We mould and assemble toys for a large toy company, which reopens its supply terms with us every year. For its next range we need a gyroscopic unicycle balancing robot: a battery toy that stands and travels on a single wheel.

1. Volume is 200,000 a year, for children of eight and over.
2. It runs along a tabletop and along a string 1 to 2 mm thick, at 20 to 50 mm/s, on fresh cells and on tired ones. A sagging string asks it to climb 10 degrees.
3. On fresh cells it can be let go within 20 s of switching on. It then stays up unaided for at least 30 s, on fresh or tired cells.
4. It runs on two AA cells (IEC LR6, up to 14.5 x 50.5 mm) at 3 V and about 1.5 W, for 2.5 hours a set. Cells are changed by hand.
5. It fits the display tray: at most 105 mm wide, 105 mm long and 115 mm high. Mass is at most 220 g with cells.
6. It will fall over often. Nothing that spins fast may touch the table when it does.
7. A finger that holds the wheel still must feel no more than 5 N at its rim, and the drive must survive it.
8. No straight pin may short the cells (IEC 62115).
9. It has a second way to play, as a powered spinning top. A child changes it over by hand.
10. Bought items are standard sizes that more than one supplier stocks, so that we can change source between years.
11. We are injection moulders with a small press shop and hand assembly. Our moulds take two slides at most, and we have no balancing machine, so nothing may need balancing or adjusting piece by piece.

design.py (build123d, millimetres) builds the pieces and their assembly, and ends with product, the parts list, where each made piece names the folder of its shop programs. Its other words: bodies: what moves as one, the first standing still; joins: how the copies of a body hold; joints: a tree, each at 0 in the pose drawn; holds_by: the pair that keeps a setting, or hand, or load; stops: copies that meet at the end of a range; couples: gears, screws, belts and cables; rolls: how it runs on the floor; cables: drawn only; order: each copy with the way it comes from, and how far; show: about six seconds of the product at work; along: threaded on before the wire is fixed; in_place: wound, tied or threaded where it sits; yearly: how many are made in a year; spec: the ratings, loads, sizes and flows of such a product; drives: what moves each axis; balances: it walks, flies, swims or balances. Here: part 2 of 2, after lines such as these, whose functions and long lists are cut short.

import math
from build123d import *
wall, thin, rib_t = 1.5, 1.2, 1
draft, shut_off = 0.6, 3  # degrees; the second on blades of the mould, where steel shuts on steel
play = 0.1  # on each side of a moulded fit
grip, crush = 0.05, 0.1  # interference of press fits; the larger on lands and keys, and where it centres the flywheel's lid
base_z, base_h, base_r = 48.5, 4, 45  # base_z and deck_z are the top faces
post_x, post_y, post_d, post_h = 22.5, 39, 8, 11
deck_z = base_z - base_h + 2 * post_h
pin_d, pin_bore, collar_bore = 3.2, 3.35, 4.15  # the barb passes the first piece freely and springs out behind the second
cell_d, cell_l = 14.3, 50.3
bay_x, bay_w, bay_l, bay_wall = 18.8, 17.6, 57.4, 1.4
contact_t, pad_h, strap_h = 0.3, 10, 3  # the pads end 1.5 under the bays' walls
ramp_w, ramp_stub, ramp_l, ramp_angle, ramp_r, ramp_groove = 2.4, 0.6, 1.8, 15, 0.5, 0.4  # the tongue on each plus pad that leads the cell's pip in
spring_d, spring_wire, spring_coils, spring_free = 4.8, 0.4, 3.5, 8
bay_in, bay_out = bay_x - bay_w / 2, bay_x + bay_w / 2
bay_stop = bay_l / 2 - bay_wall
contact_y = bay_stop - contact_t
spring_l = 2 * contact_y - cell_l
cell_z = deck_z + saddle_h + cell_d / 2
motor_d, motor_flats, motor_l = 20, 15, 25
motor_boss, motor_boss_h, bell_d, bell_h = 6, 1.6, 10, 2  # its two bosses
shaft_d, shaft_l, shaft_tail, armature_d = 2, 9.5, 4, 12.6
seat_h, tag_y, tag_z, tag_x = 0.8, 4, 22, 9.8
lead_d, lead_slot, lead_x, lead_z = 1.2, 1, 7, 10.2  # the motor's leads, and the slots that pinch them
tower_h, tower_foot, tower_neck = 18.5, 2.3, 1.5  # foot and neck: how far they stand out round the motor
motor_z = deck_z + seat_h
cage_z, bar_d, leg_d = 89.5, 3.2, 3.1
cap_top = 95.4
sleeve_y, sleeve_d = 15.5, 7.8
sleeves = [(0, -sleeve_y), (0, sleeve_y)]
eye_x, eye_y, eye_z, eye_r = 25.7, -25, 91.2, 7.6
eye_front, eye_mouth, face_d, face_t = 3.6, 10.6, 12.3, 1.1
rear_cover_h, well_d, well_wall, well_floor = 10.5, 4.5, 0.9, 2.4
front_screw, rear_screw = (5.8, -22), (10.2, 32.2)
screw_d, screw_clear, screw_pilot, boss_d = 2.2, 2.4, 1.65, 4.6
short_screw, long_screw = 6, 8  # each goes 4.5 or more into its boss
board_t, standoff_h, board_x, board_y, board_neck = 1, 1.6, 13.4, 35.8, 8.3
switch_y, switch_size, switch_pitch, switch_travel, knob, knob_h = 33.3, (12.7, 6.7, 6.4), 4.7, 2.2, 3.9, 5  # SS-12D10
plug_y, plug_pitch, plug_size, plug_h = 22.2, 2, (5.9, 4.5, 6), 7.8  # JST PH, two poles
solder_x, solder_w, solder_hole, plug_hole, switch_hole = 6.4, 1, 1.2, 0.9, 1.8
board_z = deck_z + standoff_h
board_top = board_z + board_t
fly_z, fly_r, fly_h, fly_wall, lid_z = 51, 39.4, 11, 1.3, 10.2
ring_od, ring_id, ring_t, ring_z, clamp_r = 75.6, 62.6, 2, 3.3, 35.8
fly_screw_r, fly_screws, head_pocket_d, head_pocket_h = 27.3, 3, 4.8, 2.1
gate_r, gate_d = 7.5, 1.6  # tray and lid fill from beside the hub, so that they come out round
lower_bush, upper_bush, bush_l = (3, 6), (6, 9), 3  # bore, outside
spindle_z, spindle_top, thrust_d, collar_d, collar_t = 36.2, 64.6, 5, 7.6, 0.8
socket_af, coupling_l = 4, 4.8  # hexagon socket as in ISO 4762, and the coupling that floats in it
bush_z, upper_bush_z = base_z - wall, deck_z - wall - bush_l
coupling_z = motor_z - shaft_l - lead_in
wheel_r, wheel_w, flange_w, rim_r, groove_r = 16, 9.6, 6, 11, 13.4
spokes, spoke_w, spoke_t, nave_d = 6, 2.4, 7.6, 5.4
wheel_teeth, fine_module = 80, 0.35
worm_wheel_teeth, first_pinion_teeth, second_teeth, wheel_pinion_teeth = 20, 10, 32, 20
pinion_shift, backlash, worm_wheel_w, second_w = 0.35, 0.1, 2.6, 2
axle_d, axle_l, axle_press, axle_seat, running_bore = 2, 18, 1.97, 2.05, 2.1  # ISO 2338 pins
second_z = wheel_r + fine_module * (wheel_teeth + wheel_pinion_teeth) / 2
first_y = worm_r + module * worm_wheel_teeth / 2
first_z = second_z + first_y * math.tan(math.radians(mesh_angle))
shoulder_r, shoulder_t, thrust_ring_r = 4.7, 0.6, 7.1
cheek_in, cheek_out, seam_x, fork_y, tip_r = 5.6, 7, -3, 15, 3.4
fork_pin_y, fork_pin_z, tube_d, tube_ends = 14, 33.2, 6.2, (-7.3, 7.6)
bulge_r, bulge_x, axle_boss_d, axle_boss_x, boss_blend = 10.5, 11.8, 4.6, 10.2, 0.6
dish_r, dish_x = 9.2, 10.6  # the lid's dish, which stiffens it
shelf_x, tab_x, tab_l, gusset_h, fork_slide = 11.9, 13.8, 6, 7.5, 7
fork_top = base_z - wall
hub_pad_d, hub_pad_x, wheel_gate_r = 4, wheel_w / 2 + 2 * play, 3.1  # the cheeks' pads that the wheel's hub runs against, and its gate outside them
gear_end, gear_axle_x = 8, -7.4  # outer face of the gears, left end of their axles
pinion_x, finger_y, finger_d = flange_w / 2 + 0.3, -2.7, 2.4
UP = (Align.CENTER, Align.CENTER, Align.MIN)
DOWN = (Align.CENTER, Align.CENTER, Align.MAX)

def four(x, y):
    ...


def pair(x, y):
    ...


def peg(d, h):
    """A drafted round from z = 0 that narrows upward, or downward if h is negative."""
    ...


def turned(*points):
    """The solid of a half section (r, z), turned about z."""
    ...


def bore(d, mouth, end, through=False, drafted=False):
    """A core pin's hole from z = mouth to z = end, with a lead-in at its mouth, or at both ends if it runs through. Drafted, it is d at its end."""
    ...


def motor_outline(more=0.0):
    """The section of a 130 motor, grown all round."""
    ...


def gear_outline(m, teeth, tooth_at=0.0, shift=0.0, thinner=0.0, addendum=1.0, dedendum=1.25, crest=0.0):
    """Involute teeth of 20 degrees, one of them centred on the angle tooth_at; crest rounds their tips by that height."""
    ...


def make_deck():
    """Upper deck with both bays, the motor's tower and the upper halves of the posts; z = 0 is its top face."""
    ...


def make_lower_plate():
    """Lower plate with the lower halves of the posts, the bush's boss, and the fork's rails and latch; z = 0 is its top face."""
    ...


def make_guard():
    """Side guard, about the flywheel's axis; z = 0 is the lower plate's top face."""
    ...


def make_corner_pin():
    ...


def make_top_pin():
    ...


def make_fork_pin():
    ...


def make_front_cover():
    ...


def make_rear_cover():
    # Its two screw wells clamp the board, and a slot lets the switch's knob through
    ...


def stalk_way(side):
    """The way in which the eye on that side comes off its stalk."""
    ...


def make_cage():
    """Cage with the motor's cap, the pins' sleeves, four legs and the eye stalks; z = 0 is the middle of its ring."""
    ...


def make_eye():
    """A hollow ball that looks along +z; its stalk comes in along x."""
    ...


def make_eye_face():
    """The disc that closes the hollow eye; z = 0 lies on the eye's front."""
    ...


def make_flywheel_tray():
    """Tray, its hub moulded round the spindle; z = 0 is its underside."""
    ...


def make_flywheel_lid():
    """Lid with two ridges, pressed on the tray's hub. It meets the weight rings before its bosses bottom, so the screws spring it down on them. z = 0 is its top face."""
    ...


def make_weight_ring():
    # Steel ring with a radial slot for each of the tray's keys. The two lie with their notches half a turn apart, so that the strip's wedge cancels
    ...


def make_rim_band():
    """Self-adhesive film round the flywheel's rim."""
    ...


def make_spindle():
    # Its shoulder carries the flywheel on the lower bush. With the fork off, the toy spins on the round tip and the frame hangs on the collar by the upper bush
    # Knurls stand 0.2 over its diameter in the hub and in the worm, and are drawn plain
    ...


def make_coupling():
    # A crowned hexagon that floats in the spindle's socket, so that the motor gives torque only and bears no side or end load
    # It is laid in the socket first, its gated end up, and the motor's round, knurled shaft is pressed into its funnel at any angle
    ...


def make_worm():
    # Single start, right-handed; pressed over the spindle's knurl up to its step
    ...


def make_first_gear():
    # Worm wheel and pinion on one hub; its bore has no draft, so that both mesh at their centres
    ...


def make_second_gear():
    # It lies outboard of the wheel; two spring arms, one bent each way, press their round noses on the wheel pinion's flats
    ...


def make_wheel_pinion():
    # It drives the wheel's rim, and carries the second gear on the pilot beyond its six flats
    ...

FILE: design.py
def make_wheel():
    """Spoked wheel with a groove for string of 1 to 2 mm and a ring of teeth on each side."""
    side, flange = wheel_w / 2, flange_w / 2
    under_teeth = fine_module * (wheel_teeth / 2 - 2)
    with BuildPart() as wheel:
        with BuildSketch(Plane.XZ) as rim:
            half = [(rim_r + 0.3, side), (under_teeth, side), (under_teeth, flange), (wheel_r, flange), (wheel_r, flange - 1.3), (groove_r, 0.6)]
            Polygon((rim_r, 0), *[(r, -z) for r, z in half], *half[::-1], align=None)
            fillet(rim.vertices().group_by(Axis.X)[-1], 0.6)
            fillet(rim.vertices().filter_by_position(Axis.X, groove_r - 0.01, groove_r + 0.01).filter_by_position(Axis.Y, -1, 1), 0.7)
        revolve(axis=Axis.Z)
        with BuildSketch(Plane.XY.offset(flange), Plane.XY.offset(-side)):
            add(gear_outline(fine_module, wheel_teeth, 90, thinner=backlash / 2, addendum=0.95))
            Circle(rim_r + 1, mode=Mode.SUBTRACT)
        extrude(amount=side - flange, dir=(0, 0, 1))
        with BuildPart(mode=Mode.PRIVATE) as spoke:
            with BuildSketch(Plane.YZ) as section:
                edge = [(spoke_w / 2 - 0.3, -spoke_t / 2), (spoke_w / 2, 0), (spoke_w / 2 - 0.3, spoke_t / 2)]
                Polygon(*edge, *[(-y, -z) for y, z in edge], align=None)
                fillet(section.vertices().filter_by(lambda v: abs(v.Y) > 1), 0.5)
            extrude(amount=rim_r + 0.6)
        with PolarLocations(0, spokes, start_angle=90):
            add(spoke.part)
        add(turned((0, -side), (nave_d / 2, -side), (nave_d / 2 + 0.2, 0), (nave_d / 2, side), (0, side)))
        add(bore(running_bore, side, -side, through=True), mode=Mode.SUBTRACT)
        # The gate's pip, at the root of a spoke: it passes 0.8 from the cheek
        with Locations((0, wheel_gate_r)):
            add(peg(gate_d, side))
    return wheel.part


fork_pins = [(s * fork_pin_y, fork_pin_z - wheel_r) for s in (-1, 1)]
gear_axles = [(first_y, first_z - wheel_r), (0, second_z - wheel_r)]


def gear_chamber(radius, inset):
    with BuildSketch() as outline:
        for centre, r in zip(gear_axles, (5.2, radius)):
            with Locations(centre):
                Circle(r - inset)
        fillet(outline.vertices().filter_by(lambda v: len([e for e in outline.edges() if v.distance_to(e) < 1e-6]) > 1 and v.Y > gear_axles[1][1] + 1 and v.X < first_y + 5), 1 + inset)
    return outline.sketch


def fork_half(side, radius, outside):
    """What case (side 1) and lid (side -1) share: cheek, hollow bulge, walls, pin tubes, tabs and the wheel's boss, about the wheel's axle."""
    top, seam = fork_top - wheel_r, seam_x - side * cheek_in
    inner, outer = Plane.XY.offset(side * cheek_in), Plane.XY.offset(side * cheek_out)
    with BuildSketch() as walls:
        with Locations(*[(s * (fork_y - wall / 2), fork_pins[0][1]) for s in (-1, 1)]):
            Rectangle(wall, top - fork_pins[0][1], align=UP[1:])
    with BuildPart() as half:
        with BuildSketch(inner):
            (y, z), r = fork_pins[1], tube_d / 2 - 0.4
            slope = math.atan2(z, y) - math.asin((r - tip_r) / math.hypot(y, z))
            edge = [(tip_r * math.sin(slope), -tip_r * math.cos(slope)), (y + r * math.sin(slope), z - r * math.cos(slope)), (fork_y, z), (fork_y, top)]
            Polygon(*edge, *[(-a, b) for a, b in edge[::-1]], align=None)
            Circle(tip_r)
        extrude(amount=side * (cheek_out - cheek_in))
        extrude(inner * walls.sketch, seam, taper=draft)
        # A shelf along the top edge, with a gusset and a tab at each end, runs in the lower plate's rails
        with BuildPart() as shelf:
            with BuildSketch(outer):
                with Locations((0, top)):
                    Rectangle(2 * fork_y, wall, align=DOWN[1:])
            extrude(amount=side * (tab_x - cheek_out), taper=draft)
            chamfer(shelf.edges().group_by(Axis.Z)[-1 if side > 0 else 0].sort_by(Axis.Y)[-1], 0.5)
            with Locations((0, top, side * (shelf_x + wall))):
                Box(2 * (fork_y - tab_l), 4 * wall, 2 * wall, mode=Mode.SUBTRACT)
        for s in (-1, 1):
            sections = []
            for x, width, height in ((cheek_out, thin, gusset_h - rib_t), (shelf_x - 0.3, thin - play, rib_t - 2 * play)):
                sections.append(Face(Wire.make_rect(width, height, Plane((s * (fork_y - play - thin / 2), top - 0.5 - height / 2, side * x)))))
            loft(sections)
        with BuildPart() as bulge:
            extrude(outer * gear_chamber(radius, 0), side * (outside - cheek_out), taper=2 * draft)
            fillet(bulge.edges().group_by(Axis.Z)[-1 if side > 0 else 0], 0.5)
        extrude(Pos(0, 0, side * (outside - thin)) * gear_chamber(radius, wall), side * (cheek_in + thin - outside), taper=-2 * draft, mode=Mode.SUBTRACT)
        with Locations(*[(y, z, side * cheek_in) for y, z in fork_pins]):
            add(peg(tube_d, seam))
            add(peg(tube_d, tube_ends[side > 0] - side * cheek_in))
        with BuildPart() as boss:
            with Locations(outer):
                add(peg(axle_boss_d, side * (axle_boss_x - cheek_out)))
            with BuildSketch(outer):
                Rectangle(2.2, second_z - wheel_r - radius + 1, align=UP[1:])
            extrude(amount=side * (axle_boss_x - cheek_out), taper=draft)
            fillet(boss.edges().group_by(Axis.Z)[-1 if side > 0 else 0], 0.4)
            # Boss and rib blend into the cheek
            with BuildSketch(outer):
                Circle(axle_boss_d / 2 + boss_blend)
                Rectangle(2.2 + 2 * boss_blend, second_z - wheel_r - radius + 1.5, align=UP[1:])
            extrude(amount=side * (boss_blend + play), taper=45)
        with Locations(*fork_pins):
            add(bore(pin_bore if side > 0 else collar_bore, min(seam_x, tube_ends[side > 0]), max(seam_x, tube_ends[side > 0]), drafted=True), mode=Mode.SUBTRACT)
        with Locations(inner):
            add(peg(hub_pad_d, side * (hub_pad_x - cheek_in)))
        add(bore(axle_seat, side * hub_pad_x, side * (axle_l / 2 + 2 * play)), mode=Mode.SUBTRACT)
    return half.part


def make_fork_case():
    """The fork's right half, with the gear chamber; the gears' axles are pressed into it, which fixes their centres."""
    floor, face = bulge_x - thin, gear_end + 2 * play
    with BuildPart() as case:
        add(fork_half(1, bulge_r, bulge_x))
        # Bosses for the gears' axles, and a ring that keeps the second gear on its pinion
        with Locations(*[(y, z, floor) for y, z in gear_axles]):
            add(peg(axle_boss_d, face - floor))
        with BuildSketch(Plane.XY.offset(floor)):
            with Locations(gear_axles[1]):
                Circle(thrust_ring_r)
                Circle(thrust_ring_r - rib_t, mode=Mode.SUBTRACT)
        extrude(amount=face - floor)
        with Locations(*gear_axles):
            add(bore(axle_press, face, gear_axle_x + axle_l), mode=Mode.SUBTRACT)
    return case.part


def make_fork_lid():
    """The fork's left half; its bosses take the other ends of the three axles."""
    floor = thin - dish_x
    with BuildPart() as lid:
        add(fork_half(-1, dish_r, dish_x))
        # A finger reaches over the wheel and keeps the pinion off its side
        with Locations((finger_y, gear_axles[1][1] + 0.5, floor)):
            add(peg(finger_d + play, pinion_x - 2 * play - floor))
        for centre, end in zip(gear_axles, (-worm_wheel_w / 2 - 2 * play, -flange_w / 2 - 0.6)):
            with Locations((*centre, floor)):
                add(peg(axle_boss_d, end - floor))
            with Locations(centre):
                add(bore(axle_seat, end, gear_axle_x - 3 * play, drafted=True), mode=Mode.SUBTRACT)
    return lid.part


# ---------------------------------------------------------------- contacts and board

pad_in, pad_out = bay_x - 5, bay_out - bay_wall - play
strap_z, ramp_z, contact_corner = standoff_h + board_t, pad_h + ramp_stub, 0.3
rear_foot = [
    (pad_in, strap_z + strap_h), (solder_x - solder_w / 2, strap_z + strap_h), (solder_x - solder_w / 2, standoff_h - 0.8), (solder_x + solder_w / 2, standoff_h - 0.8),
    (solder_x + solder_w / 2, strap_z), (bay_in, strap_z), (bay_in, 2 * play), (pad_out, 2 * play),
]
bridge_foot = [(pad_in, strap_h), (-pad_in, strap_h), (-pad_in, pad_h), (-pad_out, pad_h), (-pad_out, 0), (pad_out, 0)]


def contact_outline(foot, tongue=0.0):
    """A contact in the flat: its foot, the right pad, and a tongue up to that height."""
    right, left = bay_x + ramp_w / 2, bay_x - ramp_w / 2
    return [*foot, (pad_out, pad_h), *[(right, pad_h), (right, tongue), (left, tongue), (left, pad_h)] * bool(tongue), (pad_in, pad_h)]


def contact(foot, plus):
    """A contact of strip. A plus pad's tongue leans back into the wall's groove, so that the cell's pip meets a ramp and no edge."""
    with BuildPart() as strip:
        with BuildSketch() as plan:
            Polygon(*contact_outline(foot, plus * ramp_z), align=None)
            fillet(plan.vertices().filter_by(lambda v: v.Y < ramp_z - play), contact_corner)
        extrude(amount=contact_t / 2, both=True)
        if plus:
            revolve(strip.faces().sort_by(Axis.Y)[-1], Axis((0, ramp_z, contact_t / 2 + ramp_r), (1, 0, 0)), ramp_angle)
            way = Vector(0, math.cos(math.radians(ramp_angle)), math.sin(math.radians(ramp_angle)))
            extrude(strip.faces().sort_by(Axis((0, 0, 0), way))[-1], ramp_l)
            fillet(strip.faces().sort_by(Axis((0, 0, 0), way))[-1].edges().sort_by(SortBy.LENGTH)[:2], contact_corner)
    return strip.part


def make_bridge():
    # Joins the two cells in series, under the front cover
    return contact(bridge_foot, plus=True)


def make_rear_contact():
    # The minus contact, with its spring; its tail is soldered into the board before that goes into the deck
    return contact(rear_foot, plus=False)


def make_plus_contact():
    # Its tail is soldered into the board likewise
    return contact(rear_foot, plus=True)


def make_cell_spring():
    with BuildPart() as spring:
        Cylinder(spring_d / 2, spring_l, align=UP)
        Cylinder(spring_d / 2 - spring_wire, spring_l, align=UP, mode=Mode.SUBTRACT)
    return spring.part


board_step, board_start = bay_l / 2 + 0.5, sleeve_y + sleeve_d / 2 + 0.3
board_outline = [(board_neck, board_start), (board_neck, board_step), (board_x, board_step), (board_x, board_y - 1.5), (board_neck, board_y + 0.8)]
board_outline += [(-x, y) for x, y in board_outline[::-1]]
contact_holes = [(s * solder_x, bay_stop - contact_t / 2) for s in (-1, 1)]
switch_holes = [(k * switch_pitch, switch_y) for k in (1, 0, -1)]
plug_holes = [(s * plug_pitch / 2, plug_y) for s in (-1, 1)]
board_screws = pair(*rear_screw)


def make_switch_board():
    # Carries switch, fuse, capacitor and the motor's socket
    with BuildPart() as board:
        with BuildSketch() as plan:
            Polygon(*board_outline, align=None)
            fillet(plan.vertices(), 0.8)
            for holes, d in ((contact_holes, solder_hole), (switch_holes, switch_hole), (plug_holes, plug_hole), (board_screws, screw_clear)):
                with Locations(*holes):
                    Circle(d / 2, mode=Mode.SUBTRACT)
        extrude(amount=board_t)
    return board.part


# ---------------------------------------------------------------- bought parts


def make_motor_case():
    with BuildPart() as case:
        extrude(motor_outline(), motor_l)
        Cylinder(motor_boss / 2, motor_boss_h, align=DOWN)
        Cylinder(bell_d / 2, motor_l + bell_h, align=UP)
        with Locations((0, tag_y, tag_z)):
            Box(2 * tag_x + 1, 1.6, 0.3)
        Cylinder(shaft_d / 2 + 0.02, 4 * motor_l, mode=Mode.SUBTRACT)
        with Locations((0, 0, 1.5)):
            Cylinder(armature_d / 2 + 0.4, motor_l - 4, align=UP, mode=Mode.SUBTRACT)
    return case.part


def make_motor_rotor():
    with BuildPart() as rotor:
        with Locations((0, 0, -shaft_l)):
            Cylinder(shaft_d / 2, shaft_l + motor_l + shaft_tail, align=UP)
        chamfer(rotor.edges().filter_by(GeomType.CIRCLE), 0.2)
        add(turned((0, 1.6), (2, 1.6), (2, 3), (armature_d / 2, 4), (armature_d / 2, 15), (2, 16), (2, motor_l - 2.6), (0, motor_l - 2.6)))
    return rotor.part


def make_cell():
    with BuildPart() as cell:
        Cylinder(cell_d / 2, cell_l - 1.2, align=UP)
        fillet(cell.edges().filter_by(GeomType.CIRCLE), 0.5)
        Cylinder(2.55, cell_l, align=UP)
    return cell.part


def make_switch_body():
    with BuildPart() as body:
        Box(*switch_size, align=UP)
        with Locations((0, 0, 1.5)):
            Box(knob + switch_travel, knob + play, switch_size[2], align=UP, mode=Mode.SUBTRACT)
        with GridLocations(switch_pitch, 0, 3, 1):
            Box(0.8, 1.3, board_t + 0.6, align=DOWN)
    return body.part


def make_switch_knob():
    with BuildPart() as slider:
        with Locations((0, 0, 1.5)):
            Box(knob, knob, switch_size[2] + knob_h - 1.5, align=UP)
    return slider.part


def make_motor_socket():
    w, d, h = plug_size
    with BuildPart() as socket:
        Box(w, d, h, align=UP)
        with Locations((0, 0, 1.5)):
            Box(w - 1, d - 1, h, align=UP, mode=Mode.SUBTRACT)
        with Locations((0, d / 2, 2.5)):
            Box(1.6, 2, h, align=UP, mode=Mode.SUBTRACT)
        with GridLocations(plug_pitch, 0, 2, 1):
            Box(0.5, 0.5, board_t + 0.8, align=DOWN)
    return socket.part


def make_motor_plug():
    w, d, h = plug_size
    with BuildPart() as plug:
        with Locations((0, 0, 1.5)):
            Box(w - 1 + grip, d - 1 + grip, plug_h - 1.5, align=UP)
        with Locations((0, 0, h + play)):
            Box(w, d - 1, plug_h - h - play, align=UP)
        with Locations((0, d / 2 - 0.5, 3)):
            Box(1.4, 1, plug_h - 3, align=UP)
    return plug.part


def make_screw(length):
    with BuildPart() as screw:
        add(turned((0, -length), (0.2, -length), (screw_d / 2, 1.76 - length), (screw_d / 2, 0), (2.1, 0), (2.1, 1.06), (1.4, 1.83), (0, 1.83)))
        with Locations((0, 0, 1.83)):
            Box(2.2, 0.5, 1, align=DOWN, mode=Mode.SUBTRACT)
            Box(0.5, 2.2, 1, align=DOWN, mode=Mode.SUBTRACT)
    return screw.part


def make_axle():
    with BuildPart() as axle:
        Cylinder(axle_d / 2, axle_l, align=UP)
        chamfer(axle.edges().filter_by(GeomType.CIRCLE), 0.2)
    return axle.part


def stock_bush(inside, outside):
    with BuildPart() as bush:
        Cylinder(outside / 2, bush_l, align=UP)
        Cylinder(inside / 2, bush_l, align=UP, mode=Mode.SUBTRACT)
        chamfer(bush.edges().filter_by(GeomType.CIRCLE), 0.2)
    return bush.part


def make_bush():
    return stock_bush(*lower_bush)


def make_upper_bush():
    return stock_bush(*upper_bush)


def eye_place(side):
    return Plane(origin=(side * eye_x, eye_y, eye_z), x_dir=-stalk_way(side), z_dir=(0, -1, 0)).location


def across(x, y, z):
    """A place whose own z runs along the robot's x."""
    return Pos(x, y, z) * Plane.YZ.location


if __name__ == "__main__":
    guard, corner_pin, top_pin, fork_pin = make_guard(), make_corner_pin(), make_top_pin(), make_fork_pin()
    eye, eye_face, weight_ring, axle = make_eye(), make_eye_face(), make_weight_ring(), make_axle()
    cell, cell_spring = make_cell(), make_cell_spring()
    screw, board_screw = make_screw(short_screw), make_screw(long_screw)
    sides = [Rot(0, 0, 0), Rot(0, 0, 180)]
    head_down = Rot(180, 0, 0)

    assembly = Compound(children=[
        Pos(0, 0, deck_z) * make_deck(),  # Deck-1
        Pos(0, 0, base_z) * make_lower_plate(),  # Lower plate-1
        *[side * Pos(0, 0, base_z) * guard for side in sides],  # Guard
        *[Pos(x, y, deck_z) * Rot(0, 0, turn) * corner_pin for (x, y), turn in zip(four(post_x, post_y), (90, 100, 150, 90))],  # Corner pin
        Pos(0, 0, cage_z) * make_cage(),  # Cage-1
        *[Pos(x, y, cap_top) * Rot(0, 0, turn) * top_pin for (x, y), turn in zip(sleeves, (105, 170))],  # Top pin
        *[eye_place(side) * eye for side in (1, -1)],  # Eye
        *[eye_place(side) * Pos(0, 0, eye_front) * eye_face for side in (1, -1)],  # Eye face
        Pos(0, 0, deck_z) * make_front_cover(),  # Front cover-1
        Pos(0, 0, deck_z) * Rot(0, 0, 180) * make_rear_cover(),  # Rear cover-1
        *[Pos(x, y, deck_z + standoff_h + wall) * screw for x, y in pair(*front_screw)],  # Screw
        *[Pos(x, y, board_top + well_floor) * board_screw for x, y in board_screws],  # Board screw
        *[side * Pos(bay_x, contact_y - spring_l, cell_z) * Rot(90, 0, 0) * cell for side in sides],  # Cell
        *[side * Pos(bay_x, contact_y, cell_z) * Rot(90, 0, 0) * cell_spring for side in sides],  # Cell spring
        Pos(0, -contact_y - contact_t / 2, deck_z) * Rot(90, 0, 0) * make_bridge(),  # Bridge-1
        Pos(0, contact_y + contact_t / 2, deck_z) * Rot(90, 0, 0) * make_rear_contact(),  # Rear contact-1
        Pos(0, contact_y + contact_t / 2, deck_z) * Rot(0, 0, 180) * Rot(90, 0, 0) * make_plus_contact(),  # Plus contact-1
        Pos(0, 0, board_z) * make_switch_board(),  # Switch board-1
        Pos(0, switch_y, board_top) * make_switch_body(),  # Switch body-1
        Pos(switch_travel / 2, switch_y, board_top) * make_switch_knob(),  # Switch knob-1
        Pos(0, plug_y, board_top) * make_motor_socket(),  # Motor socket-1
        Pos(0, plug_y, board_top) * make_motor_plug(),  # Motor plug-1
        Pos(0, 0, motor_z) * make_motor_case(),  # Motor case-1
        Pos(0, 0, motor_z) * make_motor_rotor(),  # Motor rotor-1
        Pos(0, 0, fly_z) * make_flywheel_tray(),  # Flywheel tray-1
        Pos(0, 0, fly_z + lid_z) * make_flywheel_lid(),  # Flywheel lid-1
        *[Pos(0, 0, fly_z + ring_z + k * ring_t) * side * weight_ring for k, side in enumerate(sides)],  # Weight ring
        *[Pos(0, 0, fly_z + head_pocket_h) * place * head_down * screw for place in PolarLocations(fly_screw_r, fly_screws)],  # Screw
        Pos(0, 0, fly_z + fly_h / 2) * Rot(0, 0, 90) * make_rim_band(),  # Rim band-1
        Pos(0, 0, spindle_z) * make_spindle(),  # Spindle-1
        Pos(0, 0, coupling_z + coupling_l / 2) * make_coupling(),  # Coupling-1
        Pos(0, 0, upper_bush_z) * make_upper_bush(),  # Upper bush-1
        Pos(0, 0, bush_z) * make_bush(),  # Bush-1
        Pos(0, 0, first_z) * Rot(0, 0, 90) * make_worm(),  # Worm-1
        across(0, first_y, first_z) * make_first_gear(),  # First gear-1
        across(0, 0, second_z) * make_second_gear(),  # Second gear-1
        across(0, 0, second_z) * make_wheel_pinion(),  # Wheel pinion-1
        across(0, 0, wheel_r) * make_wheel(),  # Wheel-1
        across(gear_axle_x, first_y, first_z) * axle,  # Axle-1
        across(gear_axle_x, 0, second_z) * axle,  # Axle-2
        across(-axle_l / 2, 0, wheel_r) * axle,  # Axle-3
        across(0, 0, wheel_r) * make_fork_case(),  # Fork case-1
        across(0, 0, wheel_r) * make_fork_lid(),  # Fork lid-1
        *[across(tube_ends[0], s * fork_pin_y, fork_pin_z) * head_down * Rot(0, 0, 20) * fork_pin for s in (-1, 1)],  # Fork pin
    ])

GREY, GREEN, ORANGE, RED = "#7d7f82 plastic", "#4fdc4a plastic", "#ff7a1a plastic", "#d5281e plastic"
MOTOR = "DC motor 130, 3 V, 10500 rpm, 1.55 A stall, with thermal cut-out, knurled shaft"
SWITCH = "slide switch SS-12D10, SPDT, 2 A"


def made(name, material, finish, **more):
    return {name: {"folder": name.lower().replace(" ", "_"), "material": material, "finish": finish, **more}}


def oiled_bush(inside, outside):
    return {"bought": f"sintered bronze bush {inside}x{outside}x{bush_l}, sized and oil-filled", "material": "sintered bronze", "finish": "bronze"}


def lead(side):
    """A motor lead, from the plug through its slot and along the tower, up to its tag."""
    return {"d": lead_d, "finish": "red plastic" if side < 0 else "black plastic", "through": [
        ["frame", [side * plug_pitch / 2, plug_y, board_top + plug_h], [0, 0, 1]],
        ["frame", [side * 4.6, plug_y, deck_z + 14], [side * 0.9, -0.4, 0]],
        ["frame", [side * lead_x, sleeve_y, deck_z + lead_z], [0, -1, 0]],
        ["frame", [side * (tag_x - 0.3), tag_y + 5, deck_z + 13.5], [side * 0.2, -0.8, 0.6]],
        ["frame", [side * tag_x, tag_y, deck_z + tower_h + 1], [0, 0, 1]],
        ["frame", [side * tag_x, tag_y, motor_z + tag_z - 0.15], [0, 0, 1]],
    ]}


def copies(name, first, last):
    return [f"{name}-{k}" for k in range(first, last + 1)]


ABOVE, BELOW, LEFT, RIGHT, FRONT, BEHIND = [0, 0, 1], [0, 0, -1], [-1, 0, 0], [1, 0, 0], [0, -1, 0], [0, 1, 0]


def put(names, way, travel):
    return {"put": names if isinstance(names, list) else [names], "from": way, "travel": travel}


reduction = worm_wheel_teeth * second_teeth / first_pinion_teeth * wheel_teeth / wheel_pinion_teeth

product = {
    "name": "Gyroscopic unicycle robot",
    "yearly": 200000,
    "pieces": {
        **made("Deck", "ABS", GREY),
        **made("Lower plate", "ABS", GREY),
        **made("Guard", "ABS", GREEN),
        **made("Corner pin", "ABS", ORANGE),
        **made("Cage", "ABS", GREEN),
        **made("Top pin", "ABS", RED),
        **made("Eye", "ABS", "#bd251f plastic"),
        **made("Eye face", "ABS", "#eef0f6 plastic"),
        **made("Front cover", "ABS", ORANGE),
        **made("Rear cover", "ABS", ORANGE),
        **made("Flywheel tray", "ABS", "#6a1813 plastic"),
        **made("Flywheel lid", "ABS", "#6a1813 plastic"),
        **made("Weight ring", "steel DC01", "zinc steel"),
        **made("Rim band", "PET", "#5f9bd8 plastic", flexible=True),
        **made("Spindle", "cold-heading steel C10C", "nickel"),
        **made("Coupling", "acetal (POM)", "white plastic"),
        **made("Worm", "acetal (POM)", "white plastic"),
        **made("First gear", "PA6", "#ece6d2 plastic"),
        **made("Second gear", "acetal (POM)", "white plastic"),
        **made("Wheel pinion", "PA6", "#ece6d2 plastic"),
        **made("Wheel", "ABS", "#f7dc0a plastic"),
        **made("Fork case", "ABS", GREY),
        **made("Fork lid", "ABS", GREY),
        **made("Fork pin", "ABS", ORANGE),
        **made("Bridge", "brass C260", "nickel"),
        **made("Rear contact", "brass C260", "nickel"),
        **made("Plus contact", "brass C260", "nickel"),
        **made("Cell spring", "spring steel", "nickel"),
        **made("Switch board", "FR4", "green"),
        "Motor case": {"bought": MOTOR, "material": "steel", "finish": "zinc steel", "grams": 11},
        "Motor rotor": {"bought": MOTOR, "material": "steel", "finish": "steel", "grams": 6},
        "Cell": {"bought": "CELL AA", "finish": "#c9cbcd paint", "grams": 23},
        "Switch body": {"bought": SWITCH, "material": "steel", "finish": "nickel", "grams": 1.2},
        "Switch knob": {"bought": SWITCH, "material": "acetal (POM)", "finish": "black plastic", "grams": 0.2},
        "Motor socket": {"bought": "JST PH socket B2B-PH-K, 2 poles, 2 A", "material": "PA6", "finish": "white plastic", "grams": 0.15},
        "Motor plug": {"bought": "JST PH plug PHR-2, 2 poles, 2 A", "material": "PA6", "finish": "white plastic", "grams": 0.1},
        "Screw": {"bought": f"TAPPING {screw_d}x{short_screw}"},
        "Board screw": {"bought": f"TAPPING {screw_d}x{long_screw}"},
        "Axle": {"bought": f"ISO2338 {axle_d}x{axle_l}"},
        "Bush": {**oiled_bush(*lower_bush), "grams": 0.4},
        "Upper bush": {**oiled_bush(*upper_bush), "grams": 0.7},
    },
    "bodies": {
        "frame": ["Deck-1"],
        "flywheel": ["Motor rotor-1", "Coupling-1", "Flywheel tray-1", "Flywheel lid-1", "Weight ring-1", "Weight ring-2", *copies("Screw", 3, 5), "Rim band-1", "Spindle-1", "Worm-1"],
        "first gear": ["First gear-1"],
        "second gear": ["Second gear-1", "Wheel pinion-1"],  # one body, though the pinion slips in the gear when the wheel is held
        "wheel": ["Wheel-1"],
        "knob": ["Switch knob-1"],
    },
    "joins": [
        *[[pin, "Lower plate-1", "snap"] for pin in copies("Corner pin", 1, 4)],
        *[[pin, "Deck-1", "snap"] for pin in copies("Top pin", 1, 2)],
        *[[pin, "Fork case-1", "snap"] for pin in copies("Fork pin", 1, 2)],
        *[[cell, "Deck-1", "snap"] for cell in copies("Cell", 1, 2)],
        *[[f"Eye-{k}", "Cage-1", "glue"] for k in (1, 2)],
        *[[f"Eye face-{k}", f"Eye-{k}", "glue"] for k in (1, 2)],
        ["Cell spring-1", "Rear contact-1", "solder"],
        ["Cell spring-2", "Bridge-1", "solder"],
        *[[part, "Switch board-1", "solder"] for part in ("Rear contact-1", "Plus contact-1", "Switch body-1", "Motor socket-1")],
        ["Motor plug-1", "Motor socket-1", "press"],  # its friction lock, which a hand undoes
        ["Flywheel tray-1", "Spindle-1", "overmould"],
        ["Worm-1", "Spindle-1", "press"],
        ["Rim band-1", "Flywheel tray-1", "glue"],
        ["Coupling-1", "Motor rotor-1", "press"],
        ["Motor case-1", "Deck-1", "snap"],
        *[[part, "Flywheel tray-1", "press"] for part in ("Weight ring-1", "Weight ring-2", "Flywheel lid-1")],
        *[[part, "Lower plate-1", "press"] for part in ("Bush-1", "Guard-1", "Guard-2", "Deck-1")],
        ["Upper bush-1", "Deck-1", "press"],
        *[[axle, "Fork case-1", "press"] for axle in copies("Axle", 1, 2)],
        *[[half, "Lower plate-1", "snap"] for half in ("Fork case-1", "Fork lid-1")],
    ],
    "joints": [
        {"name": "flywheel", "type": "hinge", "on": "frame", "moves": "flywheel", "at": [0, 0, fly_z + fly_h / 2], "axis": [0, 0, 1]},
        {"name": "first gear", "type": "hinge", "on": "frame", "moves": "first gear", "at": [0, first_y, first_z], "axis": [1, 0, 0]},
        {"name": "second gear", "type": "hinge", "on": "frame", "moves": "second gear", "at": [0, 0, second_z], "axis": [1, 0, 0]},
        {"name": "wheel", "type": "hinge", "on": "frame", "moves": "wheel", "at": [0, 0, wheel_r], "axis": [1, 0, 0]},
        {"name": "switch", "type": "slide", "on": "frame", "moves": "knob", "at": [switch_travel / 2, switch_y, board_top + 3], "axis": [1, 0, 0], "range": [-switch_travel, 0], "holds_by": ["Switch body-1", "Switch knob-1"]},
    ],
    "stops": [{"joint": "switch", "at": at, "between": ["Switch knob-1", "Switch body-1"]} for at in (-switch_travel, 0)],

    "couples": [
        {"follows": "first gear", "drive": "flywheel", "ratio": 1 / worm_wheel_teeth, "between": ["First gear-1", "Worm-1"]},
        {"follows": "second gear", "drive": "first gear", "ratio": -first_pinion_teeth / second_teeth, "between": ["Second gear-1", "First gear-1"]},
        {"follows": "wheel", "drive": "second gear", "ratio": -wheel_pinion_teeth / wheel_teeth, "between": ["Wheel-1", "Wheel pinion-1"]},
    ],
    # Fresh cells bring the flywheel to 3,000 rpm, at which the toy stands, in 13 s, and on to 6,000 rpm, where air, bushes and worm take 1 mN m; spent ones to 4,300 rpm.
    # 6,000 rpm gives 23 rpm at the wheel: 39 mm/s on a table, 33 mm/s on a string.
    # The peak is the motor's at 3 V on its tags; cells, springs and fuse leave 2.4 mN m of it.
    "drives": [{"joint": "flywheel", "by": ["Motor case-1", "Motor rotor-1"], "rated": 0.001, "peak": 0.0033, "speed": 6000 * 6, "brake": False}],
    "rolls": {"along": FRONT, "wheels": [["wheel", "Wheel-1"]], "driven_by": "wheel"},
    "balances": True,
    # One rail: 3 V from two AA cells in series through the bridge, 0.5 A running and 1.2 A at the start.
    # Plus contact - board: fuse F1, switch SW1 - socket J2 - red lead - motor - black lead - J2 - rear contact (minus).
    # The switch is the only stop; C1 lies across the motor. F1 opens on a short behind it, the motor's own cut-out on a long stall;
    # ahead of F1 the contacts lie sunk in their bays, with the rear cover's fin between them.
    # There is no driver, brake, encoder or sensor.
    "cables": [lead(-1), lead(1)],
    "order": [
        {"put": ["Deck-1"]},
        put("Upper bush-1", BELOW, 15),
        # Everything on the board is soldered from below on the bench; then its contacts slide down the bays' slits with it
        {"group": "board", "steps": [
            {"put": ["Switch board-1"]}, put(["Switch body-1", "Switch knob-1"], ABOVE, 10), put("Motor socket-1", ABOVE, 10),
            {"group": "minus contact", "steps": [{"put": ["Rear contact-1"]}, put("Cell spring-1", FRONT, 10)]},
            put("@minus contact", ABOVE, 15), put("Plus contact-1", ABOVE, 15),
        ]},
        put("@board", ABOVE, 35),
        {"group": "bridge", "steps": [{"put": ["Bridge-1"]}, put("Cell spring-2", BEHIND, 10)]},
        put("@bridge", ABOVE, 25),
        put(["Front cover-1", "Rear cover-1"], ABOVE, 25),
        put([*copies("Screw", 1, 2), *copies("Board screw", 1, 2)], ABOVE, 25),
        {"group": "base", "steps": [
            {"put": ["Lower plate-1"]},
            put("Bush-1", ABOVE, 10),
            {"group": "flywheel", "steps": [
                # The tray is moulded round the spindle, not slid over it
                {"put": ["Spindle-1"]}, put("Flywheel tray-1", BELOW, 30), put("Weight ring-1", ABOVE, 15), put("Weight ring-2", ABOVE, 15),
                put("Flywheel lid-1", ABOVE, 15), put(copies("Screw", 3, 5), BELOW, 25), {"put": ["Rim band-1"], "in_place": "wound"},
            ]},
            put("@flywheel", ABOVE, 25),
            put("Worm-1", BELOW, 15),
            put("Coupling-1", ABOVE, 15),
            put(copies("Guard", 1, 2), ABOVE, 25),
        ]},
        put("@base", BELOW, 25),
        put(copies("Corner pin", 1, 4), ABOVE, 30),
        # The spindle's tip stands on an anvil, which lifts it through its end play, and the punch bears on the shaft's tail as well as on the can:
        # the press doesn't pass through the motor, and leaves the end play free under the coupling
        put(["Motor case-1", "Motor rotor-1"], ABOVE, 40),
        put("Motor plug-1", ABOVE, 25),
        {"group": "fork", "steps": [
            {"put": ["Fork case-1"]}, put(copies("Axle", 1, 3), LEFT, 22),
            {"group": "clutch", "steps": [{"put": ["Wheel pinion-1"]}, put("Second gear-1", RIGHT, 8)]},
            put("@clutch", LEFT, 22), put("First gear-1", LEFT, 20), put("Wheel-1", LEFT, 20),
            put("Fork lid-1", LEFT, 20), put(copies("Fork pin", 1, 2), LEFT, 25),
        ]},
        # The closed fork goes up round the worm and slides forward into mesh; with the latch pressed it comes off the same way, for use as a top
        {"put": ["@fork"], "path": [[0, fork_slide, 0], [0, 0, -20]]},
        put(copies("Cell", 1, 2), ABOVE, 30),
        {"group": "cage", "steps": [
            {"put": ["Cage-1"]}, put("Eye-1", list(stalk_way(1)), 12), put("Eye-2", list(stalk_way(-1)), 12), put(copies("Eye face", 1, 2), FRONT, 10),
        ]},
        put("@cage", ABOVE, 35),
        # These two pull out by their grips, and the cage lifts off the cells and the rear cover's screws; the motor stays in its hooks
        put(copies("Top pin", 1, 2), ABOVE, 38),
    ],
    "show": [
        {"move": {"switch": -switch_travel}, "seconds": 0.4},
        {"move": {"switch": 0}, "seconds": 0.4},
        {"move": {"flywheel": 2000}, "seconds": 1.2},
        {"move": {"flywheel": 360 * reduction}, "seconds": 4, "steady": True},
    ],
    "spec": {"grams": 200, "size": [90, 95, 100], "volts": 3, "watts": 1.5, "run_hours": 2.5},
}
